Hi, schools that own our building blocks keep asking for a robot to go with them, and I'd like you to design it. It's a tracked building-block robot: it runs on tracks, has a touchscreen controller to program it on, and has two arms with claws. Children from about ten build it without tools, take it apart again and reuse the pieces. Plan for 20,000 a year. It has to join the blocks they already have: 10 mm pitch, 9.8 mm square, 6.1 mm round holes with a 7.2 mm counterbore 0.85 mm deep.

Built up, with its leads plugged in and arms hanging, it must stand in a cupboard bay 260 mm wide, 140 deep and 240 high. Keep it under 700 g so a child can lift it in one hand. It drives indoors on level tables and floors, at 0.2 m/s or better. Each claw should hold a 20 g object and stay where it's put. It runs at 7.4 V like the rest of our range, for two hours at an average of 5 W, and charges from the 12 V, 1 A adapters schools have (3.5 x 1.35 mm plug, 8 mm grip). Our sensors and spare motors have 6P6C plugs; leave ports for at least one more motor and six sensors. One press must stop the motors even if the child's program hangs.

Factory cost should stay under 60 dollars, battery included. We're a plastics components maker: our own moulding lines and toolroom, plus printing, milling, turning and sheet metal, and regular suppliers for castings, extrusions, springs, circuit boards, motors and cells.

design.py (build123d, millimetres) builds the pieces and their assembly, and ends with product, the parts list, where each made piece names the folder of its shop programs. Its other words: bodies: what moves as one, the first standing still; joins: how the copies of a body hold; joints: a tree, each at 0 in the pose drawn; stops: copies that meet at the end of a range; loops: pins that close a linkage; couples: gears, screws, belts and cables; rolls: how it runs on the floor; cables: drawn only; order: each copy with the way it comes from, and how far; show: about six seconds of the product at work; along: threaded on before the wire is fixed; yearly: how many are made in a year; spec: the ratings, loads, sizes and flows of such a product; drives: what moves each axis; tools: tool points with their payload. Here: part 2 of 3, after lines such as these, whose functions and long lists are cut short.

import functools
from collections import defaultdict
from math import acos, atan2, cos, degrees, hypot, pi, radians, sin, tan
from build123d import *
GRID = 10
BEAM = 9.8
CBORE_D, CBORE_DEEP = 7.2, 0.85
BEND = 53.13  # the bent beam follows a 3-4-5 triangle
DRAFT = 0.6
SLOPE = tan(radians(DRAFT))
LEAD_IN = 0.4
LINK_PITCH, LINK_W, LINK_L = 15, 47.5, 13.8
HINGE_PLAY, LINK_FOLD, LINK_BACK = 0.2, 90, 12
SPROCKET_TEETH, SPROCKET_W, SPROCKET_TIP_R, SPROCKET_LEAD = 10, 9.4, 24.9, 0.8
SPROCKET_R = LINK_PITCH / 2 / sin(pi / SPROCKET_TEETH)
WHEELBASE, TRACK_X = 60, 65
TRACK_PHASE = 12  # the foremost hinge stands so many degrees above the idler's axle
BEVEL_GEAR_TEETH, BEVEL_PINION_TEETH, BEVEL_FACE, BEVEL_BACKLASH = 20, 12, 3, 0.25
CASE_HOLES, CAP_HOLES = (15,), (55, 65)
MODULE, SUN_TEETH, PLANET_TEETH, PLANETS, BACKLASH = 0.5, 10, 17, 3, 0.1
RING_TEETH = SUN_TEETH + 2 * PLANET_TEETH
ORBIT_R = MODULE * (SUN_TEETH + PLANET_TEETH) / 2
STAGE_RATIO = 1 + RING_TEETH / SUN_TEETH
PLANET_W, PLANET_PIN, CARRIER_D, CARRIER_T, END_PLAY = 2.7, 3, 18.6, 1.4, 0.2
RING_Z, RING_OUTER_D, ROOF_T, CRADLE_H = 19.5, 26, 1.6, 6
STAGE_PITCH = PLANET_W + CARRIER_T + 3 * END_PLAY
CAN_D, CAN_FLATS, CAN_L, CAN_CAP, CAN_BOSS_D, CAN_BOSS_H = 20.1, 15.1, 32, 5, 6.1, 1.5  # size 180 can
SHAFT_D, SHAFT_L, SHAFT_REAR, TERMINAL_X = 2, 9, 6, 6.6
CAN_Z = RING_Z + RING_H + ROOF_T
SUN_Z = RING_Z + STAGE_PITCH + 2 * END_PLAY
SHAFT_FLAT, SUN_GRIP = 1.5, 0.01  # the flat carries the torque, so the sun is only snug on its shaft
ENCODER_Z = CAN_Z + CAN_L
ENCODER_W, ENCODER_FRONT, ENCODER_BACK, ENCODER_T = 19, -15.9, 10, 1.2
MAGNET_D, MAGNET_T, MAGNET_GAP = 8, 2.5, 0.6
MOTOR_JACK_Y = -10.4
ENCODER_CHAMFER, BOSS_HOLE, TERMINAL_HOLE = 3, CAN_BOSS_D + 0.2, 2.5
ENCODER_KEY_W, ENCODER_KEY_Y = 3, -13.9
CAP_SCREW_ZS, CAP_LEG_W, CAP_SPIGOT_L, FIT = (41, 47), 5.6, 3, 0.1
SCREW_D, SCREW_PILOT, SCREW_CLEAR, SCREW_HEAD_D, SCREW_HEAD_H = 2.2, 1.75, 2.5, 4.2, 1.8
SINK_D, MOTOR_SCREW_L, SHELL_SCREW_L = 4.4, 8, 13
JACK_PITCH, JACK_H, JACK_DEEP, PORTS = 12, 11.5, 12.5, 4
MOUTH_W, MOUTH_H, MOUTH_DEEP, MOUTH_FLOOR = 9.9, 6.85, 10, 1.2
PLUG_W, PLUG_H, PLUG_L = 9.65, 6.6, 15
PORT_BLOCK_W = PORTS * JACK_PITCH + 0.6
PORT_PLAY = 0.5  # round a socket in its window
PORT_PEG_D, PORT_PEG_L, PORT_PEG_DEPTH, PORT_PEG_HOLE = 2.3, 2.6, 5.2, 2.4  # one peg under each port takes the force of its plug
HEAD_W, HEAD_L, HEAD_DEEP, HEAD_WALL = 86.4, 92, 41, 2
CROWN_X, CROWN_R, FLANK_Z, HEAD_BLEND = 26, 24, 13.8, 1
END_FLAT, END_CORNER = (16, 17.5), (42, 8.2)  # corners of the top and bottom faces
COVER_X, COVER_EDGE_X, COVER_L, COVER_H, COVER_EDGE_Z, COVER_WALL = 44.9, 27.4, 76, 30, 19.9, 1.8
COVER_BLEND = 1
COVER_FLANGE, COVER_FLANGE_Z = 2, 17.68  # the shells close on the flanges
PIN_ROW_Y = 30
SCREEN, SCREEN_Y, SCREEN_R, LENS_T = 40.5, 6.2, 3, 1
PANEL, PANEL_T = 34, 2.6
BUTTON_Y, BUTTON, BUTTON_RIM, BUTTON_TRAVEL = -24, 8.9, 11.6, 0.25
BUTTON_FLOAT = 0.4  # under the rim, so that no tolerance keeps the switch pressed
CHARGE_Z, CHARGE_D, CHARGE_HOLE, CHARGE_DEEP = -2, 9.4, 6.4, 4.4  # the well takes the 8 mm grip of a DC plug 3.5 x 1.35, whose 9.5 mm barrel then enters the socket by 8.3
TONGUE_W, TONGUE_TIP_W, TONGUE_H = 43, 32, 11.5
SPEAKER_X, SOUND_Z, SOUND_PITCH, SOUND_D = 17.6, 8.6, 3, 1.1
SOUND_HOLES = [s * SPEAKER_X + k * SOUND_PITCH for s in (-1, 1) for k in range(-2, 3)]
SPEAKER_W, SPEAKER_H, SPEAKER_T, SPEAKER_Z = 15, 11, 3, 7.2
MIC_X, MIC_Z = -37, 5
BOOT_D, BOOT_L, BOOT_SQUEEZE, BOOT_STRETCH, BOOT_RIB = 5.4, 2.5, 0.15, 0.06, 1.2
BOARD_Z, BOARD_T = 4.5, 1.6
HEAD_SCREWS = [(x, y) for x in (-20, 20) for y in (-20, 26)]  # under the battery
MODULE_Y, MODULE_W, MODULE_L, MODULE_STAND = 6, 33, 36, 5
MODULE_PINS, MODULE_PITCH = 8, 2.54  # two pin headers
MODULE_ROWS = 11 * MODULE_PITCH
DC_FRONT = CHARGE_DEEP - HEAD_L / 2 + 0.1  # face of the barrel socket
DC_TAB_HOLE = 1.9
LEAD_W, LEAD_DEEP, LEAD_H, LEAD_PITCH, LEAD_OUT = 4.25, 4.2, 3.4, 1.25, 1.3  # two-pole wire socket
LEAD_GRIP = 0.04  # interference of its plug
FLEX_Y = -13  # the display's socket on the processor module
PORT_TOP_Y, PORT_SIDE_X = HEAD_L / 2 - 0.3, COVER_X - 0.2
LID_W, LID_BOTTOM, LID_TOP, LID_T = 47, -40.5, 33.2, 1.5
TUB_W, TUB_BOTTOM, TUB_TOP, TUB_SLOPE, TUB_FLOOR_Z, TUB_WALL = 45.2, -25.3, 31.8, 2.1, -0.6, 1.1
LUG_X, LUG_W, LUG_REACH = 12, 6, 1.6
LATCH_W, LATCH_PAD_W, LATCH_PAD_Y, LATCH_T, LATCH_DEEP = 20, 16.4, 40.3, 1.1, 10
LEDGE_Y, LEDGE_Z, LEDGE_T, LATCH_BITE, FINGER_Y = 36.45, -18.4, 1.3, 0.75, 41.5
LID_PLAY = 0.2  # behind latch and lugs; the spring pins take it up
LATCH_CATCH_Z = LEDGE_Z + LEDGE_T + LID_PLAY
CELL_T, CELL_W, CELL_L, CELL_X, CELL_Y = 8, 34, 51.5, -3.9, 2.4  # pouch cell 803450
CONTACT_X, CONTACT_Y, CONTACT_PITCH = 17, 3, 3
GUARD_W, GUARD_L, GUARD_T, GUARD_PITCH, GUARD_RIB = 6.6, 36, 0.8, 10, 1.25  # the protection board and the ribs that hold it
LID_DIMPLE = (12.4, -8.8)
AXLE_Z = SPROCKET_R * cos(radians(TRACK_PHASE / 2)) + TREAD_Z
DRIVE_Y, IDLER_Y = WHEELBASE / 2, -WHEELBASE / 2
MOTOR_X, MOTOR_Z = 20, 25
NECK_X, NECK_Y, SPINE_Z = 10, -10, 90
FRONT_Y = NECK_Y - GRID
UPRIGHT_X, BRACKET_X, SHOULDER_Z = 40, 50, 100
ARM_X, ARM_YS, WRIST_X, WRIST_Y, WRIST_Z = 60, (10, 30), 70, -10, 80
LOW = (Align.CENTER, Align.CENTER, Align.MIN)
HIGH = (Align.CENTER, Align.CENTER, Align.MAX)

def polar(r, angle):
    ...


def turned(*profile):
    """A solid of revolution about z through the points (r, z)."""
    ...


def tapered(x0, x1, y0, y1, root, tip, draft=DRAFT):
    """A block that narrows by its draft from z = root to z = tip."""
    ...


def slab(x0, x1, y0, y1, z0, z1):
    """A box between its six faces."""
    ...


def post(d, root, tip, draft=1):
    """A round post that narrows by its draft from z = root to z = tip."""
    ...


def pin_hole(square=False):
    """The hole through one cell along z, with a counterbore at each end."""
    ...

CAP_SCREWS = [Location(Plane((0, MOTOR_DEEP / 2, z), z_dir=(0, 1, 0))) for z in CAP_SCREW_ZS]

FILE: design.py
def make_rotor():
    with BuildPart() as rotor:
        with Locations((0, 0, -SHAFT_L)):
            Cylinder(SHAFT_D / 2, SHAFT_L + CAN_L + SHAFT_REAR, align=LOW)
        chamfer(rotor.edges().filter_by(GeomType.CIRCLE), 0.2)
        add(slab(SHAFT_FLAT - SHAFT_D / 2, SHAFT_D, -SHAFT_D, SHAFT_D, -SHAFT_L, SUN_Z + PLANET_W - CAN_Z), mode=Mode.SUBTRACT)  # the sun stops at the end of the flat
        with Locations((0, 0, 2.1)):
            Cylinder(CAN_FLATS / 2 - 1.5, CAN_L - CAN_CAP - 3.2, align=LOW)
    return rotor.part


def make_magnet():
    bore = SHAFT_D / 2 + 0.02
    return turned((bore, 0), (MAGNET_D / 2, 0), (MAGNET_D / 2, MAGNET_T), (bore, MAGNET_T))


def make_encoder_board():
    """The rear boss of the can motor centres it, and the key on the shelf stands in its notch."""
    with BuildPart() as board:
        with BuildSketch() as outline:
            with Locations((0, ENCODER_BACK)):
                Rectangle(ENCODER_W, ENCODER_BACK - ENCODER_FRONT, align=(Align.CENTER, Align.MAX))
            chamfer(outline.vertices(), ENCODER_CHAMFER)
            with Locations((0, ENCODER_KEY_Y + 0.5)):
                RectangleRounded(ENCODER_KEY_W + 2 * FIT, GRID, 0.5, align=(Align.CENTER, Align.MAX), mode=Mode.SUBTRACT)
            Circle(BOSS_HOLE / 2, mode=Mode.SUBTRACT)
            with GridLocations(2 * TERMINAL_X, 0, 2, 1):
                Circle(TERMINAL_HOLE / 2, mode=Mode.SUBTRACT)
        extrude(amount=ENCODER_T)
    return board.part


# ---------------------------------------------------------------- modular sockets and plugs

LATCH_LIP, LATCH_CATCH = 1.2, 0.5


def modular_socket(ports, width, deep):
    """Mouths on z = 0, opening to +z; the contacts' side lies on y = 0, the latch notches toward +y."""
    roof = MOUTH_FLOOR + MOUTH_H
    with BuildPart() as socket:
        add(slab(-width / 2, width / 2, 0, JACK_H, -deep, 0))
        with GridLocations(JACK_PITCH, 0, ports, 1):
            add(slab(-MOUTH_W / 2, MOUTH_W / 2, MOUTH_FLOOR, roof, -MOUTH_DEEP, 0), mode=Mode.SUBTRACT)
            add(slab(-3.1, 3.1, roof, roof + 1.1, -MOUTH_DEEP, 0), mode=Mode.SUBTRACT)
            add(slab(-3.1, 3.1, roof, roof + 1.2 + LATCH_CATCH, -MOUTH_DEEP, -LATCH_LIP), mode=Mode.SUBTRACT)
            add(slab(-2.05, 2.05, roof, roof + 2.6, -MOUTH_DEEP, 0), mode=Mode.SUBTRACT)
    return socket.part


def make_port_block():
    peg = PORT_PEG_D / 2
    with BuildPart() as block:
        add(modular_socket(PORTS, PORT_BLOCK_W, JACK_DEEP))
        with Locations((0, 0, -PORT_PEG_DEPTH)), GridLocations(JACK_PITCH, 0, PORTS, 1):
            add(turned((0, 0), (peg, 0), (peg, PORT_PEG_L - LEAD_IN), (peg - LEAD_IN, PORT_PEG_L), (0, PORT_PEG_L)), rotation=(90, 0, 0))
    return block.part


def make_motor_socket():
    with BuildPart() as socket:
        add(modular_socket(1, JACK_PITCH, JACK_DEEP))
        chamfer(socket.faces().sort_by(Axis.Z)[-1].outer_wire().edges(), LEAD_IN)
    return socket.part


def make_plug():
    """Placed as the socket's mouth is."""
    low, roof = MOUTH_FLOOR + 0.05, MOUTH_FLOOR + MOUTH_H
    nose, catch, lift = 0.05 - MOUTH_DEEP, -LATCH_LIP - 0.05, roof + 1.1 + LATCH_CATCH
    with BuildPart() as plug:
        add(slab(-PLUG_W / 2, PLUG_W / 2, low, low + PLUG_H, nose, nose + PLUG_L))
        with BuildSketch(Plane.YZ):
            Polygon((low + PLUG_H, nose), (roof + 0.3, nose + 0.4), (lift, catch), (lift - 0.7, catch), (low + PLUG_H, nose + 2), align=None)
        extrude(amount=3, both=True)
        with BuildSketch(Plane.YZ):
            Polygon((lift, catch), (lift + 0.9, catch + 6), (lift + 0.2, catch + 6), (lift - 0.7, catch), align=None)
        extrude(amount=1.6, both=True)
    return plug.part


# ---------------------------------------------------------------- catalogue units

TACT_SWITCH_W = 6  # body, both ways
TACT_SWITCH_H = 9.5  # height of the button's top over the board
TACT_SWITCH_HB = 3.5  # height of the body over the board
TACT_SWITCH_BUTTON = 3.5  # button diameter
TACT_SWITCH_RIM = 9.5  # height of the button's round part; below H if a square head for a cap stands on it
TACT_SWITCH_SQ = 0.0  # side of the square head, 0 if none
TACT_SWITCH_PX = 8  # terminals apart along x, middle of hole or pad
TACT_SWITCH_PY = 4.5  # terminals apart along y
TACT_SWITCH_LEG = 0.7  # terminal width
TACT_SWITCH_PIN = 0  # terminal length below the board's top, 0 for surface mount
TACT_SWITCH_SPAN = 9  # width over the terminals


def make_tact_switch_body():
    side, pin = TACT_SWITCH_W / 2, TACT_SWITCH_PX / 2
    leg = [(side - 0.3, 1), (side - 0.3, 1.3), (side + 0.7, 1.3), (side + 0.7, 0.3), (TACT_SWITCH_SPAN / 2, 0.3), (TACT_SWITCH_SPAN / 2, 0), (side + 0.4, 0), (side + 0.4, 1)]
    if TACT_SWITCH_PIN:  # kinked, so that it holds in the board until it is soldered
        leg = [(side - 0.3, 1), (side - 0.3, 1.3), (pin + 0.15, 1.3), (pin + 0.15, 0), (TACT_SWITCH_SPAN / 2, -1), (pin + 0.15, -2), (pin + 0.1, -TACT_SWITCH_PIN),
               (pin - 0.1, -TACT_SWITCH_PIN), (pin - 0.15, -2), (TACT_SWITCH_SPAN / 2 - 0.3, -1), (pin - 0.15, 0), (pin - 0.15, 1)]
    with BuildPart() as body:
        with Locations((0, 0, (TACT_SWITCH_HB - 0.4) / 2)):
            Box(TACT_SWITCH_W, TACT_SWITCH_W, TACT_SWITCH_HB - 0.4)
        with Locations((0, 0, TACT_SWITCH_HB - 0.2)):
            Box(TACT_SWITCH_W - 0.3, TACT_SWITCH_W - 0.3, 0.4)  # the steel cover
        with Locations(*[(s * 0.38 * TACT_SWITCH_W, t * 0.38 * TACT_SWITCH_W, TACT_SWITCH_HB + 0.1) for s in (-1, 1) for t in (-1, 1)]):
            Cylinder(0.07 * TACT_SWITCH_W, 0.2)  # the pegs that rivet it on
        with Locations((0, 0, TACT_SWITCH_HB)):
            Cylinder(TACT_SWITCH_BUTTON / 2 + 0.1, 2.6, mode=Mode.SUBTRACT)
        for y in (-TACT_SWITCH_PY / 2, TACT_SWITCH_PY / 2):
            with BuildSketch(Plane.XZ.offset(y)):
                with BuildLine():
                    Polyline(*leg, close=True)
                make_face()
                mirror(about=Plane.YZ)
            extrude(amount=TACT_SWITCH_LEG / 2, both=True)
    return body.part


def make_tact_switch_button():
    with BuildPart() as button:
        with Locations((0, 0, TACT_SWITCH_HB - 0.8)):
            Cylinder(TACT_SWITCH_BUTTON / 2, TACT_SWITCH_RIM - TACT_SWITCH_HB + 0.8, align=(Align.CENTER, Align.CENTER, Align.MIN))
        chamfer(button.faces().sort_by(Axis.Z)[-1].edges(), 0.15)
        if TACT_SWITCH_SQ:
            with Locations((0, 0, (TACT_SWITCH_RIM + TACT_SWITCH_H) / 2)):
                Box(TACT_SWITCH_SQ, TACT_SWITCH_SQ, TACT_SWITCH_H - TACT_SWITCH_RIM)  # a cap presses onto it
    return button.part


DC_SOCKET_PIN = 1.3  # centre pin
DC_SOCKET_MOUTH = 3.9  # opening for the plug
DC_SOCKET_WIDE = 6.4  # body width
DC_SOCKET_HIGH = 9.5  # height of the front block
DC_SOCKET_BLOCK = 2.5  # length of the front block
DC_SOCKET_LEN = 11.5  # body length
DC_SOCKET_FRONT = 10.8  # from the origin to the front face
DC_SOCKET_AXIS = 6.5  # the plug's axis above the board
DC_SOCKET_DEEP = 8.5  # depth that the plug enters
DC_SOCKET_SLEEVE = 5  # from the origin forward to the sleeve's terminal
DC_SOCKET_SIDE = [3.3, 2.5]  # the switch's terminal: sideways, forward
DC_SOCKET_TAB = [1.6, 0.3, 3]  # terminals: width, thickness, length below the board


def make_dc_socket_body():
    back = DC_SOCKET_LEN - DC_SOCKET_FRONT
    with BuildPart() as body:
        with Locations((0, DC_SOCKET_BLOCK / 2 - DC_SOCKET_FRONT, DC_SOCKET_HIGH / 2)):
            Box(DC_SOCKET_WIDE, DC_SOCKET_BLOCK, DC_SOCKET_HIGH)
        with Locations((0, back, DC_SOCKET_AXIS / 2)):
            Box(DC_SOCKET_WIDE, DC_SOCKET_LEN - 1, DC_SOCKET_AXIS, align=(Align.CENTER, Align.MAX, Align.CENTER))
        with Locations(Location((0, back, DC_SOCKET_AXIS), (90, 0, 0))):
            Cylinder(0.9 * (DC_SOCKET_HIGH - DC_SOCKET_AXIS), DC_SOCKET_LEN - 1, align=(Align.CENTER, Align.CENTER, Align.MIN))  # round back
        with Locations(Location((0, -DC_SOCKET_FRONT, DC_SOCKET_AXIS), (90, 0, 0))):
            Cylinder(DC_SOCKET_MOUTH / 2, DC_SOCKET_DEEP, align=(Align.CENTER, Align.CENTER, Align.MAX), mode=Mode.SUBTRACT)
        side, ahead = DC_SOCKET_SIDE
        with Locations((side, -ahead, 0)):
            Box(2 * DC_SOCKET_TAB[1], DC_SOCKET_TAB[0], 2 * DC_SOCKET_TAB[2], mode=Mode.SUBTRACT)  # room for the switch's terminal
    return body.part


def make_dc_socket_metal():
    wide, thick, long = DC_SOCKET_TAB
    side, ahead = DC_SOCKET_SIDE
    with BuildPart() as metal:
        with Locations(Location((0, DC_SOCKET_DEEP - DC_SOCKET_FRONT, DC_SOCKET_AXIS), (90, 0, 0))):
            Cylinder(DC_SOCKET_PIN / 2, DC_SOCKET_DEEP - 1, align=(Align.CENTER, Align.CENTER, Align.MIN))
            fillet(metal.edges().group_by(Axis.Y)[0], 0.3 * DC_SOCKET_PIN)
        with Locations((0, 0, -long / 2), (0, -DC_SOCKET_SLEEVE, -long / 2)):
            Box(wide, thick, long)
        with Locations((side, -ahead, 0)):
            Box(thick, wide, 2 * long)
    return metal.part


ELECTRET_MIC_D = 4  # diameter of the can
ELECTRET_MIC_H = 1.5  # height of the can, without terminals and cloth (0.2)
ELECTRET_MIC_FELT = 2.6  # diameter of the dust cloth
ELECTRET_MIC_PORT = 0.5  # sound hole under the cloth
ELECTRET_MIC_PITCH = 1.7  # between the terminals
ELECTRET_MIC_PAD = 0.9  # solder pad
ELECTRET_MIC_PAD_T = 0.2  # how far the solder stands out behind
ELECTRET_MIC_PIN_D = 0.4  # pin diameter (a capsule without pins: within the solder)
ELECTRET_MIC_PIN_L = 0.2  # how far the pins stand out behind (without pins: the solder's height)


def make_electret_mic_can():
    with BuildPart() as can:
        Cylinder(ELECTRET_MIC_D / 2, ELECTRET_MIC_H, align=(Align.CENTER, Align.CENTER, Align.MIN))
        fillet(can.edges().group_by(Axis.Z)[-1], 0.25)
        fillet(can.edges().group_by(Axis.Z)[0], 0.15)  # the edge is rolled over the board
        Cylinder(ELECTRET_MIC_D / 2 - 0.6, 0.2, align=(Align.CENTER, Align.CENTER, Align.MIN), mode=Mode.SUBTRACT)
        with Locations((0, 0, 0.2)):
            Cylinder(ELECTRET_MIC_D / 2 - 0.2, ELECTRET_MIC_H - 0.4, align=(Align.CENTER, Align.CENTER, Align.MIN), mode=Mode.SUBTRACT)
        with Locations((0, 0, ELECTRET_MIC_H)):
            Cylinder(ELECTRET_MIC_PORT / 2, 1, mode=Mode.SUBTRACT)
    return can.part


def make_electret_mic_cloth():
    with BuildPart() as cloth:
        with Locations((0, 0, ELECTRET_MIC_H)):
            Cylinder(ELECTRET_MIC_FELT / 2, 0.2, align=(Align.CENTER, Align.CENTER, Align.MIN))
    return cloth.part


def make_electret_mic_board():
    with BuildPart() as board:
        with Locations((0, 0, 0.2)):
            Cylinder(ELECTRET_MIC_D / 2 - 0.2, 0.4, align=(Align.CENTER, Align.CENTER, Align.MIN))
    return board.part


def make_electret_mic_terminals():
    with BuildPart() as terminals:
        with Locations((-ELECTRET_MIC_PITCH / 2, 0, 0.2), (ELECTRET_MIC_PITCH / 2, 0, 0.2)):
            Cylinder(ELECTRET_MIC_PAD / 2, ELECTRET_MIC_PAD_T + 0.2, align=(Align.CENTER, Align.CENTER, Align.MAX))
            Cylinder(ELECTRET_MIC_PIN_D / 2, ELECTRET_MIC_PIN_L + 0.2, align=(Align.CENTER, Align.CENTER, Align.MAX))
        with Locations((ELECTRET_MIC_PITCH / 2, 0, 0.2)):  # the track that joins ground to the can
            Box(ELECTRET_MIC_D / 2 - 0.6 - ELECTRET_MIC_PITCH / 2, ELECTRET_MIC_PAD / 2, 0.05, align=(Align.MIN, Align.CENTER, Align.MAX))
    return terminals.part


def make_microphone_boot():
    """Stretched over the capsule, it seals the rim round the cloth against the wall."""
    can, port = ELECTRET_MIC_D / 2 * (1 - BOOT_STRETCH), ELECTRET_MIC_FELT / 2 + 0.15
    return turned((can, 0), (BOOT_D / 2, 0), (BOOT_D / 2, BOOT_L), (port, BOOT_L), (port, ELECTRET_MIC_H), (can, ELECTRET_MIC_H))


# ---------------------------------------------------------------- controller

FACE_Z = HEAD_DEEP / 2
BOARD_TOP = BOARD_Z + BOARD_T


def end_facets(sy):
    """The planes that bound one end of the front half: its face, and the five bevels round it."""
    (x0, z0), (x1, z1), end = END_FLAT, END_CORNER, sy * HEAD_L / 2
    slant = Vector(z0 - z1, 0, x1 - x0).normalized()
    planes = [Plane((0, end, 0), z_dir=(0, sy, SLOPE)), Plane((0, end, z0), z_dir=(0, sy, 1))]
    for s in (-1, 1):
        planes.append(Plane((s * x0, end, z0), z_dir=(s * slant.X, sy, slant.Z)))
        planes.append(Plane((s * x1, end, 0), z_dir=(s, sy * 0.2, SLOPE)))
    return planes


@functools.cache
def head_body(inset=0.0):
    """The controller's white outside, or what lies inset within it."""
    pitch = atan2(FACE_Z - FLANK_Z, HEAD_W / 2 - CROWN_X)
    side, crown = HEAD_W / 2 - inset, CROWN_X - inset * tan(pitch / 2)
    half = [(side, 0), (side - FLANK_Z * SLOPE, FACE_Z - inset - (side - crown) * tan(pitch)), (crown, FACE_Z - inset)]
    with BuildPart() as body:
        with BuildSketch(Plane.XZ) as section:
            Polygon(*half, *[(-x, z) for x, z in reversed(half)], align=None)
            fillet(section.vertices().group_by(Axis.Y)[-1], CROWN_R - inset)
        extrude(amount=HEAD_L, both=True)
        for plane in end_facets(-1) + end_facets(1):
            split(bisect_by=plane.offset(-inset), keep=Keep.BOTTOM)
        if not inset:
            smooth = body.edges().filter_by(Axis.Y).filter_by_position(Axis.Z, FLANK_Z + 1, HEAD_DEEP)
            fillet([edge for edge in body.edges().filter_by_position(Axis.Z, 1, HEAD_DEEP) if edge not in smooth], HEAD_BLEND)
        mirror(about=Plane.XY)
    return body.part


def shell_openings(side):
    """Where the side covers and the top sockets pass; side is 1 for the front shell and -1 for the rear one."""
    edge, end, half = COVER_EDGE_X - 0.3, COVER_L / 2 + 0.3, PORT_BLOCK_W / 2 + PORT_PLAY + 0.1
    covers = [tapered(s * edge, s * HEAD_W, -end, end, -2 * side, side * HEAD_DEEP) for s in (-1, 1)]
    return [*covers, tapered(-half, half, PORT_TOP_Y - 4, HEAD_L, -2 * side, BOARD_Z + PORT_PLAY if side > 0 else BOARD_Z - JACK_H - PORT_PLAY)]


def octagon(width):
    with BuildSketch() as outline:
        Rectangle(width, width)
        chamfer(outline.vertices(), 0.16 * width)
    return outline.sketch


def port_tongue(play=0.0):
    """The piece of the bottom wall round the charging port, which belongs to the front shell."""
    with BuildPart() as tongue:
        with BuildSketch(Plane.XZ.offset(HEAD_L / 2 - 2 * HEAD_WALL)):
            Polygon((-TONGUE_W / 2 - play, 0), (-TONGUE_TIP_W / 2 - play, -TONGUE_H - play), (TONGUE_TIP_W / 2 + play, -TONGUE_H - play), (TONGUE_W / 2 + play, 0), align=None)
        extrude(amount=3 * HEAD_WALL)
    return tongue.part


def front_recesses():
    """The seat of the touch lens, the window under it, and the hole for the button's rim."""
    with BuildPart() as recess:
        with BuildSketch(Plane.XY.offset(FACE_Z)):
            with Locations((0, SCREEN_Y)):
                RectangleRounded(SCREEN + 0.3, SCREEN + 0.3, SCREEN_R + 0.15)
        extrude(amount=-LENS_T)
        with BuildSketch(Plane.XY.offset(FACE_Z)):
            with Locations((0, SCREEN_Y)):
                Rectangle(PANEL + 0.6, PANEL + 0.6)
            with Locations((0, BUTTON_Y)):
                add(octagon(BUTTON_RIM + 0.1))
        extrude(amount=-HEAD_WALL)
    return recess.part


def end_holes():
    """Charging port and speaker holes in the bottom face, microphone hole in the top face."""
    bottom, floor, barrel = -HEAD_L / 2, CHARGE_DEEP - 1.1, CHARGE_HOLE / 2
    with BuildPart() as holes:
        with Locations(Pos(0, bottom, CHARGE_Z) * Rot(-90, 0, 0)):
            add(turned((0, -0.1), (CHARGE_D / 2 + LEAD_IN, -0.1), (CHARGE_D / 2, LEAD_IN), (CHARGE_D / 2 - 0.15, floor), (barrel, floor), (barrel, CHARGE_DEEP + 0.1), (0, CHARGE_DEEP + 0.1)))
        with Locations(*[(x, bottom, SOUND_Z) for x in SOUND_HOLES], (MIC_X, -bottom, MIC_Z)):
            Cylinder(SOUND_D / 2, 2 * HEAD_WALL + 0.6, rotation=(90, 0, 0))
    return holes.part


LIP_H = 1.5
MIC_PLACE = Pos(MIC_X, HEAD_L / 2 - HEAD_WALL - MIC_Z * SLOPE, MIC_Z) * Rot(DRAFT - 90, 0, 0) * Pos(0, 0, BOOT_SQUEEZE - BOOT_L)


def microphone_seat():
    """A pocket on the top wall, open to the rear: it centres the boot on the hole, and its slotted back presses it against the wall."""
    back, r, foot = MIC_PLACE.position.Y, BOOT_D / 2 - 0.03, MIC_Z - BOOT_D / 2
    with BuildPart() as seat:
        add(tapered(-HEAD_W / 2, MIC_X + r + BOOT_RIB + 0.2, back - BOOT_RIB - 0.2, HEAD_L / 2, FACE_Z, foot))
        for radius, start, depth in ((r, back, HEAD_WALL + BOOT_L), (1.6, back - GRID, GRID)):
            with BuildSketch(Plane.XZ.offset(-start)):
                with Locations((MIC_X, MIC_Z)):
                    Circle(radius)
                    Polygon((-radius, 0), (-radius - 0.2, -BOOT_D), (radius + 0.2, -BOOT_D), (radius, 0), align=None)
            extrude(amount=-depth, mode=Mode.SUBTRACT)
    return seat.part


def make_front_shell():
    bottom, inside = -HEAD_L / 2, FACE_Z - HEAD_WALL / 2
    with BuildPart() as ribs:
        with Locations(*HEAD_SCREWS):
            add(post(2 * SCREW_D + 0.6, inside, BOARD_TOP))
        add(tapered(-CHARGE_D / 2 - 1.6, CHARGE_D / 2 + 1.6, bottom, bottom + CHARGE_DEEP + 0.15, inside, CHARGE_Z - CHARGE_D / 2 - 1.4))
        add(microphone_seat())
        for s in (-1, 1):  # a slot for each speaker
            back = bottom + HEAD_WALL + SPEAKER_T + 0.2
            for x in (s * SPEAKER_X - SPEAKER_W / 2 - 0.85, s * SPEAKER_X + SPEAKER_W / 2 + 0.85):
                add(tapered(x - 0.75, x + 0.75, bottom, back + 1.5, inside, SPEAKER_Z))
            add(tapered(s * SPEAKER_X - SPEAKER_W / 2 - 1, s * SPEAKER_X + SPEAKER_W / 2 + 1, back, back + 1.5, inside, SPEAKER_Z))
        add(head_body(HEAD_WALL / 2 + 0.05), mode=Mode.INTERSECT)
    with BuildPart() as lip:
        add(head_body(HEAD_WALL / 2 + 0.05))
        add(slab(-HEAD_W, HEAD_W, -HEAD_L, HEAD_L, -LIP_H, 0), mode=Mode.INTERSECT)
    with BuildPart() as half:
        add(slab(-HEAD_W, HEAD_W, -HEAD_L, HEAD_L, 0, HEAD_DEEP))
        add([port_tongue(), lip.part, slab(-CHARGE_D, CHARGE_D, bottom, 0, -TONGUE_H, 0)])
    with BuildPart() as shell:
        add(head_body())
        add(head_body(HEAD_WALL), mode=Mode.SUBTRACT)
        add(tapered(-TONGUE_W / 2, TONGUE_W / 2, bottom + HEAD_WALL - TONGUE_H * SLOPE, 0, -TONGUE_H, 0), mode=Mode.SUBTRACT)  # draft behind the tongue
        add(ribs.part)
        add(half.part, mode=Mode.INTERSECT)
        add([*shell_openings(1), front_recesses(), end_holes()], mode=Mode.SUBTRACT)
        with Locations(*HEAD_SCREWS):
            add(post(SCREW_PILOT + 0.1, BOARD_TOP, FACE_Z - HEAD_WALL - 1, DRAFT), mode=Mode.SUBTRACT)
    return shell.part


LID_Z = LID_T - FACE_Z
BAY_FLOOR_Z = TUB_FLOOR_Z + 0.2
SCREW_SEAT_Z = BAY_FLOOR_Z + SCREW_HEAD_H + 0.2


def battery_wedge(more, floor, headroom=0.0):
    """The battery's tub, or what lies so much more round it. Its top end slopes, so that it can swing in."""
    with BuildPart() as wedge:
        for z in (LID_Z, floor):
            lean = (z - LID_Z) / (TUB_FLOOR_Z - LID_Z)
            low, high = TUB_BOTTOM - more + 0.2 * lean, TUB_TOP + more + headroom - TUB_SLOPE * lean
            with BuildSketch(Plane.XY.offset(z)):
                with Locations((0, (low + high) / 2)):
                    Rectangle(TUB_W + 2 * more - 0.4 * lean, high - low)
        loft(ruled=True)
    return wedge.part


def bay_room(more=0.0):
    return battery_wedge(0.2 + more, BAY_FLOOR_Z + more, headroom=0.6)


def rear_recesses():
    """All that is sunk into the back: battery bay, seat of its lid, finger recess, screw wells and contact window."""
    back, latch = -FACE_Z - 1, LATCH_W / 2 + 0.3
    with BuildPart() as recess:
        add(bay_room())
        add(slab(-LID_W / 2 - 0.2, LID_W / 2 + 0.2, LID_BOTTOM - 0.2, LID_TOP + 0.2, back, LID_Z))
        add(slab(-latch, latch, LID_TOP, FINGER_Y, back, LEDGE_Z))
        with Locations(*HEAD_SCREWS):
            Cylinder(SCREW_CLEAR / 2, BOARD_Z, align=LOW)
            add(post(SCREW_HEAD_D + 0.5, BAY_FLOOR_Z, SCREW_SEAT_Z))
        add(slab(CONTACT_X - 2.6, CONTACT_X + 2.6, CONTACT_Y - 5.4, CONTACT_Y + 5.4, BAY_FLOOR_Z, BAY_FLOOR_Z + 1.3))
    return recess.part


def make_rear_shell():
    latch, inside = LATCH_W / 2 + 0.3, HEAD_WALL / 2 - FACE_Z
    with BuildPart() as bay:
        add(bay_room(1.3))
        add(slab(-LID_W / 2 - 1.5, LID_W / 2 + 1.5, LID_BOTTOM - 1.5, LID_TOP + 1.5, inside, LID_Z + 1.4))
        add(slab(-latch - 1.3, latch + 1.3, LID_TOP, FINGER_Y + 1.3, inside, LEDGE_Z + LEDGE_T))
        with Locations(*HEAD_SCREWS):
            add(post(SCREW_HEAD_D + 3, BAY_FLOOR_Z, SCREW_SEAT_Z + 1.3))
            add(post(2 * SCREW_D + 0.4, SCREW_SEAT_Z, BOARD_Z))
        add(head_body(HEAD_WALL / 2), mode=Mode.INTERSECT)
    with BuildPart() as rebate:
        add(head_body(HEAD_WALL / 2 - 0.05))
        split(bisect_by=Plane.XY.offset(-LIP_H - 0.1))
    with BuildPart() as shell:
        add(head_body())
        split(bisect_by=Plane.XY, keep=Keep.BOTTOM)
        add([head_body(HEAD_WALL), rebate.part, port_tongue(0.1), *shell_openings(-1)], mode=Mode.SUBTRACT)
        add(bay.part)
        add([rear_recesses(), latch_way(), *lug_ways()], mode=Mode.SUBTRACT)
        for x in (-LUG_X, LUG_X):  # the lid's lugs hook under the wall
            add(slab(x - LUG_W / 2 - 0.3, x + LUG_W / 2 + 0.3, LID_BOTTOM - LUG_REACH, LID_BOTTOM, HEAD_WALL - FACE_Z, LID_Z + 2), mode=Mode.SUBTRACT)
    return shell.part


def lug_ways():
    """The windows that the battery's lugs go through."""
    return [slab(x - LUG_W / 2 - 0.3, x + LUG_W / 2 + 0.3, LID_BOTTOM - 0.2, LID_BOTTOM + 3.2, LID_Z, LID_Z + 2) for x in (-LUG_X, LUG_X)]


def latch_way():
    """The opening that the battery's latch goes down into."""
    return tapered(-LATCH_W / 2 - 0.3, LATCH_W / 2 + 0.3, TUB_TOP - 2, LEDGE_Y + 0.03, -FACE_Z, LATCH_DEEP + 1 - FACE_Z)


def cover_outside():
    """The right side cover before it is hollowed: its wings reach over the shells' flanks, its flange under their edges."""
    flange, edge = COVER_EDGE_X - COVER_FLANGE, (COVER_EDGE_X, COVER_EDGE_Z)
    with BuildPart() as cover:
        with BuildSketch(Plane.XZ) as section:
            with BuildLine():
                knee = (35, 18.3)
                Polyline(edge, (COVER_EDGE_X, COVER_FLANGE_Z), (flange, COVER_FLANGE_Z), (flange, 0), (COVER_X, 0), (COVER_X, COVER_H / 2), knee)
                TangentArc(knee, edge, tangent=Vector(knee) - Vector(COVER_X, COVER_H / 2))
            make_face()
            fillet(section.vertices().group_by(Axis.X)[-1].sort_by(Axis.Y)[-1], COVER_BLEND)
            mirror(about=Plane.XZ)
        extrude(amount=COVER_L, both=True)
        for s in (-1, 1):
            split(bisect_by=Plane((flange, s * COVER_L / 2, 0), z_dir=(SLOPE, s, 0)), keep=Keep.BOTTOM)
    return cover.part


COVER_PINS = [Location(Plane((COVER_X - BEAM / 2, s * PIN_ROW_Y, k * GRID), z_dir=(1, 0, 0))) for s in (-1, 1) for k in (-1, 0, 1)]


def cover_room():
    flange, floor, wing = COVER_EDGE_X - COVER_FLANGE, COVER_X - COVER_WALL, COVER_FLANGE_Z - 1.3
    with BuildPart() as room:
        with BuildSketch(Plane.XZ):
            half = [(floor, COVER_H / 2 - 1.3), (35.5, wing - 0.15), (flange, wing)]
            Polygon(*half, *[(x, -z) for x, z in reversed(half)], align=None)
        extrude(amount=COVER_L, both=True)
        for s in (-1, 1):
            split(bisect_by=Plane((flange, s * (COVER_L / 2 - 1.6), 0), z_dir=(SLOPE, s, 0)), keep=Keep.BOTTOM)
        with Locations(*COVER_PINS):
            add(post(8.6, BEAM / 2, CBORE_DEEP - BEAM / 2), mode=Mode.SUBTRACT)
    return room.part


def make_side_cover():
    flange, hook = COVER_EDGE_X - COVER_FLANGE, HEAD_W / 2 - HEAD_WALL - 0.25
    with BuildPart() as cover:
        add(cover_outside())
        with BuildSketch(Plane.YZ.offset(flange)):  # keys that catch behind the shells' corners
            with GridLocations(COVER_L + 1, GRID, 2, 2):
                Rectangle(3.4, 1.8)
        extrude(amount=hook - flange, taper=DRAFT)
        add(cover_room(), mode=Mode.SUBTRACT)
        with Locations(*COVER_PINS):
            add(pin_hole() & slab(-GRID, GRID, -GRID, GRID, CBORE_DEEP - BEAM / 2, GRID), mode=Mode.SUBTRACT)
        add(slab(COVER_X - COVER_WALL, COVER_X, -PORT_BLOCK_W / 2 - PORT_PLAY, PORT_BLOCK_W / 2 + PORT_PLAY, BOARD_Z - JACK_H - PORT_PLAY, BOARD_Z + PORT_PLAY), mode=Mode.SUBTRACT)
    return cover.part


RIM_FLANGE_Z = FACE_Z - HEAD_WALL - 1
BUTTON_FLANGE_Z = RIM_FLANGE_Z - BUTTON_FLOAT
SWITCH_TOP = BOARD_TOP + TACT_SWITCH_H


def make_button_rim():
    """The light guide round the button."""
    with BuildPart() as rim:
        with BuildSketch(Plane.XY.offset(RIM_FLANGE_Z)):
            add(octagon(BUTTON_RIM + 2.4))
        extrude(amount=1)
        with BuildSketch(Plane.XY.offset(RIM_FLANGE_Z + 1)):
            add(octagon(BUTTON_RIM))
        extrude(amount=HEAD_WALL)
        with BuildSketch(Plane.XY.offset(RIM_FLANGE_Z)):
            add(octagon(BUTTON + 0.3))
        extrude(amount=HEAD_WALL + 1, mode=Mode.SUBTRACT)
    return rim.part


def make_button():
    top, foot = FACE_Z + 0.3, BUTTON_FLANGE_Z - 1.2
    with BuildPart() as button:
        with BuildSketch(Plane.XY.offset(BUTTON_FLANGE_Z)):
            add(octagon(BUTTON + 0.08))
        extrude(amount=top - BUTTON_FLANGE_Z, taper=DRAFT)
        chamfer(button.edges().group_by(Axis.Z)[-1], 0.3)
        with BuildSketch(Plane.XY.offset(foot)):
            add(octagon(BUTTON_RIM))
        extrude(amount=BUTTON_FLANGE_Z - foot)
        with BuildSketch(Plane.XY.offset(foot)):
            add(octagon(BUTTON - 2.4))
        extrude(amount=top - 1.3 - foot, taper=1, mode=Mode.SUBTRACT)
        add(post(2.4, top - 1.3, SWITCH_TOP))
    return button.part


TUB_INSIDE_Z = TUB_FLOOR_Z - 1


def guard_ribs():
    """They stand on the lid: a wall between the cells and the protection board, and two ribs that back the board against the spring pins."""
    inner, outer, back = CELL_X + CELL_W / 2 + 0.15, CONTACT_X + GUARD_W / 2, TUB_INSIDE_Z - GUARD_T
    with BuildPart() as ribs:
        add(tapered(inner, inner + GUARD_RIB, CONTACT_Y - GUARD_L / 2, CONTACT_Y + GUARD_PITCH, LID_Z, back, 0.52))
        with Locations((0, CONTACT_Y)), GridLocations(0, GUARD_PITCH, 1, 2):
            add(tapered(inner, outer, -GUARD_RIB / 2, GUARD_RIB / 2, LID_Z, back, 0.52))
    return ribs.part


def make_battery_lid():
    back, root, tip = -FACE_Z, LID_TOP - LATCH_T, LATCH_DEEP - FACE_Z
    spring = LID_TOP + 1  # the outer leg of the latch starts here and leans outward
    catch = LATCH_CATCH_Z
    with BuildPart() as lid:
        with BuildSketch(Plane.XY.offset(back)):
            with Locations((0, (LID_BOTTOM + LID_TOP) / 2)):
                RectangleRounded(LID_W, LID_TOP - LID_BOTTOM, 0.8)
        extrude(amount=LID_T)
        with BuildSketch(Plane.XY.offset(LID_Z)):  # a spigot locates the tub for welding
            with Locations((0, (TUB_BOTTOM + TUB_TOP) / 2 - 0.05)):
                Rectangle(TUB_W - 2 * TUB_WALL - 0.15, TUB_TOP - TUB_BOTTOM - 2 * TUB_WALL - 0.25)
                Rectangle(TUB_W - 4 * TUB_WALL, TUB_TOP - TUB_BOTTOM - 4 * TUB_WALL, mode=Mode.SUBTRACT)
        extrude(amount=0.8)
        add(guard_ribs())
        with BuildSketch(Plane.YZ):
            Polygon((root, LID_Z), (LID_TOP, LID_Z), (LID_TOP + 0.1, tip - LATCH_T), (spring, tip - LATCH_T), (spring + 1.1, back), (spring + 1.1 + LATCH_T, back),
                    (spring + LATCH_T - 0.1, tip - 0.5), (spring + 0.5, tip), (root + 0.7, tip), (root + 0.2, tip - 0.5), align=None)
        extrude(amount=LATCH_W / 2, both=True)
        add(slab(-LATCH_PAD_W / 2, LATCH_PAD_W / 2, spring + 1.5, LATCH_PAD_Y, back, back + 1.2))
        for s in (-1, 1):
            with BuildSketch(Plane.YZ.offset(s * (LATCH_W + LATCH_PAD_W) / 4)):
                Polygon((spring + 1.1, back), (spring + 1.1 + LATCH_T, back), (spring + 1.1 + LATCH_T, catch), (LEDGE_Y + LATCH_BITE, catch), (LEDGE_Y + LATCH_BITE, catch + 0.4), (spring + 1.1, catch + 3.6), align=None)
            extrude(amount=(LATCH_W - LATCH_PAD_W) / 4, both=True)
            with BuildSketch(Plane.YZ.offset(s * LUG_X)):
                under = HEAD_WALL - FACE_Z + LID_PLAY
                Polygon((LID_BOTTOM + 2.6, LID_Z), (LID_BOTTOM + 2.2, under + 1.1), (LID_BOTTOM - LUG_REACH + 0.3, under + 1.1), (LID_BOTTOM - LUG_REACH, under), (LID_BOTTOM, under), (LID_BOTTOM, LID_Z), align=None)
            extrude(amount=LUG_W / 2, both=True)
        with Locations((*LID_DIMPLE, back)):
            Cylinder(0.75, 0.4, align=LOW, mode=Mode.SUBTRACT)
    return lid.part


def make_battery_tub():
    with BuildPart() as tub:
        add(battery_wedge(0, TUB_FLOOR_Z))
        add(battery_wedge(-TUB_WALL, TUB_INSIDE_Z), mode=Mode.SUBTRACT)
        with Locations((CONTACT_X, CONTACT_Y, TUB_FLOOR_Z)):
            Box(4.4, 3 * CONTACT_PITCH + 1, 1, align=HIGH, mode=Mode.SUBTRACT)
        with Locations((0, CONTACT_Y)), GridLocations(0, GUARD_L + 1.3, 1, 2):  # a stop at each end of the protection board
            add(tapered(CONTACT_X - GUARD_W / 2, (TUB_W - TUB_WALL) / 2, -0.5, 0.5, TUB_INSIDE_Z, TUB_INSIDE_Z - 1.2))
    return tub.part

def main_board_outline():
    top, side = HEAD_L / 2 - HEAD_WALL - 0.3, COVER_X - COVER_WALL - 0.3
    ports, notch, end = PORT_BLOCK_W / 2 + 0.5, COVER_X - GRID - 0.5, COVER_L / 2 - 2.3
    half = [(7.5, DC_FRONT + 0.3), (7.5, -end), (notch, -end), (notch, -ports), (side, -ports), (side, ports), (notch, ports), (notch, end), (ports, end), (ports, top)]
    return half + [(-x, y) for x, y in reversed(half)]


BOARD_CORNER_R = 1
PORT_PLACES = [(k - (PORTS - 1) / 2) * JACK_PITCH for k in range(PORTS)]
PORT_PEGS = [(along, PORT_TOP_Y - PORT_PEG_DEPTH) for along in PORT_PLACES] + [(s * (PORT_SIDE_X - PORT_PEG_DEPTH), along) for s in (-1, 1) for along in PORT_PLACES]
DC_TABS = [(-x, DC_FRONT + DC_SOCKET_FRONT - ahead) for x, ahead in ((0, 0), (0, DC_SOCKET_SLEEVE), DC_SOCKET_SIDE)]


def make_main_board():
    with BuildPart() as board:
        with BuildSketch() as outline:
            Polygon(*main_board_outline(), align=None)
            fillet(outline.vertices(), BOARD_CORNER_R)
            with Locations(*HEAD_SCREWS):
                Circle(SCREW_CLEAR / 2, mode=Mode.SUBTRACT)
            with Locations(*PORT_PEGS):
                Circle(PORT_PEG_HOLE / 2, mode=Mode.SUBTRACT)
            with Locations(*DC_TABS):
                Circle(DC_TAB_HOLE / 2, mode=Mode.SUBTRACT)
        extrude(amount=BOARD_T)
    return board.part


# ---------------------------------------------------------------- bought parts


def make_touch_display():
    with BuildPart() as display:
        with BuildSketch():
            RectangleRounded(SCREEN, SCREEN, SCREEN_R)
        extrude(amount=LENS_T)
        Box(PANEL, PANEL, PANEL_T, align=HIGH)
    return display.part


def make_processor_module():
    with BuildPart() as module:
        with GridLocations(MODULE_ROWS, 0, 2, 1):
            Box(2.5, MODULE_PINS * MODULE_PITCH, MODULE_STAND, align=LOW)
        add(slab(-MODULE_W / 2, MODULE_W / 2, -MODULE_L / 2, MODULE_L / 2, MODULE_STAND, MODULE_STAND + 1))
        add(slab(-13, 13, -9, 16, MODULE_STAND + 1, MODULE_STAND + 2.8))
        add(slab(-8, 8, FLEX_Y, FLEX_Y + 2.5, MODULE_STAND + 1, MODULE_STAND + 2))
    return module.part


def make_battery_contacts():
    """Three sprung pins, which hang from z = 0."""
    with BuildPart() as contacts:
        Box(4, 3 * CONTACT_PITCH + 0.6, BOARD_Z - BAY_FLOOR_Z - 0.2, align=HIGH)
        with GridLocations(0, CONTACT_PITCH, 1, 3):
            Cylinder(0.6, BOARD_Z - TUB_INSIDE_Z, align=HIGH)
    return contacts.part


def make_speaker():
    """The sound leaves its face on z = 0."""
    with BuildPart() as speaker:
        with BuildSketch():
            RectangleRounded(SPEAKER_W, SPEAKER_H, 1.5)
        extrude(amount=-SPEAKER_T)
        with BuildSketch():
            RectangleRounded(SPEAKER_W - 1.6, SPEAKER_H - 1.6, 1)
        extrude(amount=-0.6, mode=Mode.SUBTRACT)
    return speaker.part


def make_lead_socket():
    """Stands on z = 0 with its mouth on y = 0, opening to -y."""
    with BuildPart() as socket:
        add(slab(-LEAD_W / 2 - 0.5, LEAD_W / 2 + 0.5, 0, LEAD_DEEP, 0, LEAD_H))
        add(lead_nose(LEAD_W), mode=Mode.SUBTRACT)
    return socket.part


def lead_nose(width):
    """The plug with its key."""
    with BuildPart() as nose:
        add(slab(-width / 2, width / 2, -LEAD_OUT, LEAD_DEEP - 1.4, 0.5, LEAD_H - 0.7))
        add(slab(-0.5, 0.5, -LEAD_OUT, LEAD_DEEP - 1.4, 0.5, LEAD_H - 0.3))
    return nose.part


def make_lead_plug():
    return lead_nose(LEAD_W + LEAD_GRIP)


def make_cell():
    with BuildPart() as cell:
        with Locations((0, -2.25)):
            Box(CELL_W, CELL_L - 4.5, CELL_T)
        fillet(cell.edges().filter_by(Axis.Y), 0.3 * CELL_T)
        Box(CELL_W - 1.5, CELL_L, 3.6)
    return cell.part


def make_protection_board():
    """Its contact pads lie on z = 0."""
    with BuildPart() as board:
        Box(GUARD_W, GUARD_L, GUARD_T, align=HIGH)
        with GridLocations(0, GUARD_PITCH, 1, 3):
            Box(4.4, 6, 2, align=HIGH)
    return board.part


def plastics_screw(length, *head):
    """2.2 thick with a cross recess; its length counts down from z = 0, and head lists its points (r, z)."""
    top = head[-1][1]
    with BuildPart() as screw:
        add(turned((0, -length), (0.2, -length), (SCREW_D / 2, 0.8 * SCREW_D - length), *head, (0, top)))
        with Locations((0, 0, top)):
            for turn in (0, 90):
                Box(2, 0.5, 1, rotation=(0, 0, turn), align=HIGH, mode=Mode.SUBTRACT)
    return screw.part


SINK_DEEP = (SINK_D - SCREW_D) / 2


def make_motor_screw():
    return plastics_screw(MOTOR_SCREW_L, (SCREW_D / 2, -SINK_DEEP), (SINK_D / 2 - 0.2, -0.2), (SINK_D / 2 - 0.2, 0))


def make_shell_screw():
    return plastics_screw(SHELL_SCREW_L, (SCREW_D / 2, 0), (SCREW_HEAD_D / 2, 0), (SCREW_HEAD_D / 2, 1.05), (1.4, SCREW_HEAD_H))


# ---------------------------------------------------------------- the build

X, Y, Z = Vector(1, 0, 0), Vector(0, 1, 0), Vector(0, 0, 1)
SIDES = {-1: "left", 1: "right"}
BEVEL_RATIO = BEVEL_GEAR_TEETH / BEVEL_PINION_TEETH
PLACES, BODIES = defaultdict(list), {"frame": []}
JOINS, JOINTS, COUPLES, LOOPS, STOPS, DRIVES, CABLES, WHEELS, TOOLS = [], [], [], [], [], [], [], [], []


def point(x, y, z):
    """A point of the build, its height counted from the axles."""
    return Vector(x, y, AXLE_Z + z)


def at(x, y, z, x_dir=X, z_dir=Z):
    return Location(Plane(point(x, y, z), x_dir=x_dir, z_dir=z_dir))


def put(piece, place, body="frame"):
    """Adds a copy of the piece to a body, and gives its name."""
    PLACES[piece].append(place)
    name = f"{piece}-{len(PLACES[piece])}"
    BODIES.setdefault(body, []).append(name)
    return name


def join(how, first, *others):
    JOINS.extend([first, other, how] for other in others)


def pin(piece, collar, way, *beams, body="frame"):
    """A pin with its collar on that point and its long end that way, snapped into the beams."""
    name = put(piece, Location(Plane(collar, z_dir=way)), body)
    join("snap", name, *beams)
    return name


def hinge(name, on, where, axis, **more):
    JOINTS.append({"name": name, "type": "hinge", "on": on, "moves": name, "at": where, "axis": axis, **more})


def step(*copies, way=None, travel=30, **more):
    return {"put": list(copies), **({"from": way, "travel": travel} if way is not None else {}), **more}


def group(name, steps, way=None, travel=30, **more):
    """Steps that are built aside, and the step that brings them in."""
    return [{"group": name, "steps": steps}, step("@" + name, way=way, travel=travel, **more)]


def cable(d, finish, *through):
    """through: places, each with its z along the cable."""
    CABLES.append({"d": d, "finish": finish, "through": [["frame", p.position, Plane(p).z_dir] for p in through]})


def heading(x, y, z, way):
    return Location(Plane((x, y, z), z_dir=way))


FACING, LEANING = Vector(0, -sin(radians(90 - BEND)), cos(radians(90 - BEND))), Vector(0, cos(radians(90 - BEND)), sin(radians(90 - BEND)))
HEAD = Location(Plane(point(0, WRIST_Y, SHOULDER_Z) + FACING * 2 * GRID + LEANING * PIN_ROW_Y, x_dir=X, z_dir=FACING))
TOP_PORTS = HEAD * Location(Plane((0, PORT_TOP_Y, BOARD_Z), x_dir=X, z_dir=Y))


def planet_stage(motor, z, angle, carrier, housing):
    """Three planets on the pins of a carrier that stands at that angle."""
    planets = []
    for k in range(PLANETS):
        turn, body = angle + 360 * k / PLANETS, f"{carrier} planet {k + 1}"
        place = motor * Rot(0, 0, turn) * Pos(ORBIT_R, 0, z + END_PLAY) * Rot(0, 0, -turn * RING_TEETH / PLANET_TEETH)
        planets.append(put("Planet", place, body))
        hinge(body, carrier, place.position, Z)
        COUPLES.append({"follows": body, "drive": carrier, "ratio": -RING_TEETH / PLANET_TEETH, "between": [planets[-1], housing], "planet": True})
    return planets


def build_motor(s, angle):
    """One geared motor with its output at that angle. Gives its case, its hub, can and rotor, and its steps."""
    side, motor = SIDES[s], at(s * MOTOR_X, DRIVE_Y, MOTOR_Z)
    output, middle, fast = f"{side} output", f"{side} carrier", f"{side} rotor"
    case, cap, housing = (put(piece, motor) for piece in ("Motor case", "Motor cap", "Gear housing"))
    screws = [put("Motor screw", motor * place) for place in CAP_SCREWS]
    for body in (output, middle, fast):
        hinge(body, "frame", motor.position, Z)
    hub = put("Output hub", motor * Rot(0, 0, angle), output)
    slow_planets = planet_stage(motor, RING_Z, angle, output, housing)
    carrier = put("Planet carrier", motor * Pos(0, 0, RING_Z + STAGE_PITCH) * Rot(0, 0, angle * STAGE_RATIO), middle)
    fast_planets = planet_stage(motor, RING_Z + STAGE_PITCH, angle * STAGE_RATIO, middle, housing)
    spin = Rot(0, 0, angle * STAGE_RATIO**2)
    sun = put("Sun pinion", motor * Pos(0, 0, SUN_Z) * spin, fast)
    COUPLES.append({"follows": middle, "drive": output, "ratio": STAGE_RATIO, "between": [carrier, slow_planets[0]], "planet": True})
    COUPLES.append({"follows": fast, "drive": middle, "ratio": STAGE_RATIO, "between": [sun, fast_planets[0]], "planet": True})
    can, rotor = put("Can motor", motor * Pos(0, 0, CAN_Z)), put("Can motor rotor", motor * Pos(0, 0, CAN_Z) * spin, fast)
    board = put("Encoder board", motor * Pos(0, 0, ENCODER_Z))
    magnet = put("Encoder magnet", motor * Pos(0, 0, ENCODER_Z + ENCODER_T + MAGNET_GAP), fast)
    socket = put("Motor socket", motor * MOTOR_MOUTH)
    join("press", rotor, sun)
    join("glue", rotor, magnet)
    join("solder", board, can, socket)
    encoder = group(f"{side} encoder", [step(board), step(socket, way=Z)], Z)
    power = [step(housing), step(can, rotor, way=Z, travel=40), *encoder, step(magnet, way=Z)]
    # Nose upward, the gears go one by one into the open ring, each turned into mesh in full view; then the case goes over them
    gears = [step(gear, way=-Z, travel=15) for gear in (sun, *fast_planets, carrier, *slow_planets, hub)]
    return case, cap, hub, socket, [can, rotor], [*power, *gears, step(case, way=-Z, travel=60), step(cap, way=Z, travel=50), step(*screws, way=Y, travel=12)]


MOTOR_MOUTH = Location(Plane((0, MOTOR_JACK_Y + JACK_H / 2, ENCODER_Z + ENCODER_T + JACK_DEEP), x_dir=-X, z_dir=Z))


TOOTH, WRAP, RUN = 360 / SPROCKET_TEETH, SPROCKET_TEETH // 2, round(WHEELBASE / LINK_PITCH)
LINKS = 2 * (WRAP + RUN)
FIRST_LINK = 1 - TRACK_PHASE / TOOTH  # pitches from the bottom of the drive sprocket


def track_hinges():
    """The hinges of one track in the order of its links: forward along the floor, up round the idler, back, and down round the sprocket."""
    hinges = []
    for y, first, way in ((DRIVE_Y, TRACK_PHASE + 2 * TOOTH, -1), (IDLER_Y, TRACK_PHASE - 3 * TOOTH, 1)):
        for k in range(WRAP + 1):
            forward, up = polar(SPROCKET_R, first + k * TOOTH)
            hinges.append(Vector(0, y - forward, up))
        hinges += [hinges[-1] + Y * way * k * LINK_PITCH for k in range(1, RUN)]
    return hinges[WRAP - 1:] + hinges[:WRAP - 1]


def build_track(s, driven):
    """The first link's barrel lies in the drive sprocket; each further one is pressed over the stubs of the one before. Gives the steps."""
    hinges = [point(s * TRACK_X, p.Y, p.Z) for p in track_hinges()]
    bodies, links, steps = [f"{SIDES[s]} link {k + 1}" for k in range(LINKS)], [], []
    for k, (cheeks, barrel) in enumerate(zip(hinges, hinges[1:] + hinges[:1])):
        outward = X.cross(barrel - cheeks).normalized()
        links.append(put("Track link", Location(Plane((cheeks + barrel) / 2, x_dir=X, z_dir=outward)), bodies[k]))
        steps.append(step(links[-1], way=outward, travel=5))
        bend = link_turn(FIRST_LINK - k + 1) - link_turn(FIRST_LINK - k)
        hinge(bodies[k], bodies[k - 1] if k else driven, cheeks if k else barrel, X, range=[bend - LINK_FOLD, bend + LINK_BACK] if k else [-TOOTH, 0], limp=True)
    for a, b in zip(links, links[1:] + links[:1]):  # the first link is swung up for the last, then pressed home
        join("snap", a, b)
    LOOPS.append({"between": [bodies[-1], bodies[0]], "at": hinges[0], "axis": X})
    return steps


def link_turn(pitches):
    """How far a link has turned, so many pitches on from the bottom of the drive sprocket."""
    half_laps, rest = divmod(pitches, WRAP + RUN)
    return 180 * half_laps + TOOTH * min(rest, WRAP)


def tracks_at(pitches):
    """The joints of both tracks when the robot has driven so many pitches forward."""
    turns = [pitches * TOOTH] + [link_turn(FIRST_LINK - k + pitches) - link_turn(FIRST_LINK - k) for k in range(LINKS)]
    joints = {f"{side} link {k + 1}": turns[k + 1] - turns[k] for side in SIDES.values() for k in range(LINKS)}
    return {"roll": radians(turns[0]) * SPROCKET_TIP_R, **{motor["joint"]: turns[0] for motor in DRIVES}, **joints}


def drive(*stations, seconds):
    return [{"move": tracks_at(b), "seconds": seconds * (b - a) / (stations[-1] - stations[0]), "steady": True} for a, b in zip(stations, stations[1:])]


STATIONS = [0, *[k + 1 - FIRST_LINK for k in range(WRAP + 1)]]


def build_side(s, frame):
    """One side of the chassis. Gives its copies by their jobs, the steps of its motor with yoke and uprights, and those of its running gear."""
    side, out = SIDES[s], X * s
    driven, idle, output = f"{side} track", f"{side} idler", f"{side} output"
    seat = Vector(0, *polar(1, 180 - TRACK_PHASE))
    on_axle = lambda x, y, way=out: at(s * x, y, 0, seat, way)
    angle = 180 / BEVEL_PINION_TEETH + s * TRACK_PHASE * BEVEL_RATIO
    for body, y in ((driven, DRIVE_Y), (idle, IDLER_Y)):
        hinge(body, "frame", point(s * TRACK_X, y, 0), X)
    case, cap, hub, socket, by, steps = build_motor(s, angle)

    apex = at(s * MOTOR_X, DRIVE_Y, 0)
    yoke = put("Gear yoke", apex)
    stub = put("Axle 20", apex * Pos(0, 0, GRID) * Rot(0, 0, angle), output)
    pinion = put("Bevel pinion", apex * Rot(0, 0, angle), output)
    gear = put("Bevel gear", on_axle(MOTOR_X, DRIVE_Y), driven)
    join("snap", yoke, case)
    join("press", stub, hub, pinion)
    COUPLES.append({"follows": output, "drive": driven, "ratio": -s * BEVEL_RATIO, "between": [pinion, gear]})
    steps += [step(stub, way=-Z), step(yoke, way=-Z), step(pinion, way=-Z)]

    short = put("Grey beam 3", at(s * UPRIGHT_X, DRIVE_Y - GRID, 0, Y))
    inner, outer = (put("Grey beam 7", at(s * (TRACK_X + k * 1.5 * GRID), 0, 0, Y)) for k in (-1, 1))
    tie = pin("Black pin 20", point(s * (UPRIGHT_X + GRID / 2), DRIVE_Y - 2 * GRID, 0), out, short, inner)
    reach = 2 * GRID - 0.05  # the idler is shut in on the inner beam, between the head of its axle and a bush
    axles = [put("Axle 80", on_axle(TRACK_X + reach, DRIVE_Y, -out), driven), put("Axle 40", on_axle(TRACK_X - reach, IDLER_Y), idle)]
    wheels = [[put(piece, on_axle(TRACK_X + k * 0.75 * GRID, y), body) for k, piece in ((-1, "Bush"), (0, "Sprocket"), (1, "Bush"))] for body, y in ((driven, DRIVE_Y), (idle, IDLER_Y))]
    for axle, keyed in zip(axles, wheels):
        join("press", axle, *keyed)
    join("press", axles[0], gear)
    idler = [step(inner), step(axles[1], way=-out, travel=50), *[step(copy, way=out, travel=40) for copy in wheels[1]], step(tie, way=-out), step(short, way=-out)]
    running = [step(outer), step(axles[0], way=out, travel=90), *[step(copy, way=-out, travel=80) for copy in reversed(wheels[0])], *group(f"{side} idler beam", idler, -out, 80)]
    # One arm holds the gear in mesh, in the slot between frame and yoke; the other pushes the running gear's axle through it
    lower = [step(gear, way=-Z, travel=40), *group(f"{side} running gear", running, out, 50)]

    outrigger = put("Black L beam", at(s * MOTOR_X, 0, -GRID, out, Z * s))
    studs = [pin("Black pin 20", point(s * x, y, -GRID / 2), Z, beam, outrigger) for x, y, beam in ((MOTOR_X, 0, frame), (MOTOR_X, 2 * GRID, frame), (TRACK_X - 1.5 * GRID, 0, inner))]
    lower += [step(*studs, way=-Z), step(outrigger, way=-Z)]

    uprights = [put("Grey beam 7", at(s * UPRIGHT_X, DRIVE_Y + k * GRID, SHOULDER_Z - 3 * GRID, Z, -Y)) for k in (-1, 1)]
    holes = [(-1, CASE_HOLES[0], case), (-1, CAP_HOLES[0], cap), (-1, CAP_HOLES[1], cap), (1, CASE_HOLES[0], case), (1, CAP_HOLES[1], cap)]
    reds = [pin("Red pin 15", point(s * (UPRIGHT_X - GRID / 2), DRIVE_Y + k * GRID, MOTOR_Z + z), out, uprights[k > 0], shell) for k, z, shell in holes]
    steps += [step(*reds, way=out, travel=12), step(*uprights, way=out, travel=15)]

    wrap = build_track(s, driven)
    WHEELS.append([idle, wheels[1][1]])
    # 48.6 to 1 at 69%: the can motor gives 3 mN m at 4,900 rpm with 0.48 A and 1.3 W of heat, and 6.9 mN m at its bridge's limit of 1 A
    DRIVES.append({"joint": driven, "by": by, "rated": 0.1, "peak": 0.22, "speed": 600})
    return {"cap": cap, "socket": socket, "uprights": uprights}, steps, lower + wrap


def build_core(sides, frame):
    """The spine between the motors, and the neck beams with their cubes, pinned into the frame. Gives its steps before and after the motors."""
    spine = put("Grey beam 7", at(0, NECK_Y + 3 * GRID, SPINE_Z, Y))
    necks = [put("White beam 11", at(s * NECK_X, NECK_Y, SPINE_Z - 5 * GRID, Z, z_dir)) for s, z_dir in ((-1, X), (1, -Y))]
    long_pin = pin("Black pin 30", point(-GRID / 2, NECK_Y, SPINE_Z), X, *necks)
    join("press", long_pin, spine)  # only a snug fit: the neck beams shut the spine in
    reds = [pin("Red pin 15", point(s * GRID / 2, DRIVE_Y + s * GRID, SPINE_Z), X * -s, spine, sides[s]["cap"]) for s in SIDES]
    shelf = put("Black beam 3", at(0, FRONT_Y, GRID))
    studs = [pin("Black pin 20", point(s * NECK_X, NECK_Y - GRID / 2, z), Y, neck, beam) for s, neck in zip(SIDES, necks) for z, beam in ((0, frame), (GRID, shelf))]
    columns = []
    for s, neck in zip(SIDES, necks):
        cubes = [put(piece, at(s * NECK_X, NECK_Y, z * GRID)) for piece, z in (("Cube", 1.5), ("Half cube", 3.5), ("Half cube", 4.5))]
        join("press", neck, *cubes)
        columns += group(f"{SIDES[s]} neck", [step(neck), *[step(cube, way=Z, travel=90) for cube in cubes]], X * s, 15)
    steps = [step(spine), step(long_pin, way=-X), step(reds[0], way=-X), step(reds[1], way=X), *columns]
    lamps = [put("Lamp disc", at(s * MOTOR_X, FRONT_Y - BEAM / 2, 0, X, -Y)) for s in SIDES]
    join("press", frame, *lamps)
    closing = [step(*studs, way=-Y), step(frame, path=[-Y * GRID, -Z * 4 * GRID]), step(shelf, way=-Y), step(*lamps, way=-Y, travel=20)]
    return steps, closing, necks


CELL_ZS = [TUB_INSIDE_Z - (k + 0.5) * (CELL_T + 0.1) for k in range(2)]
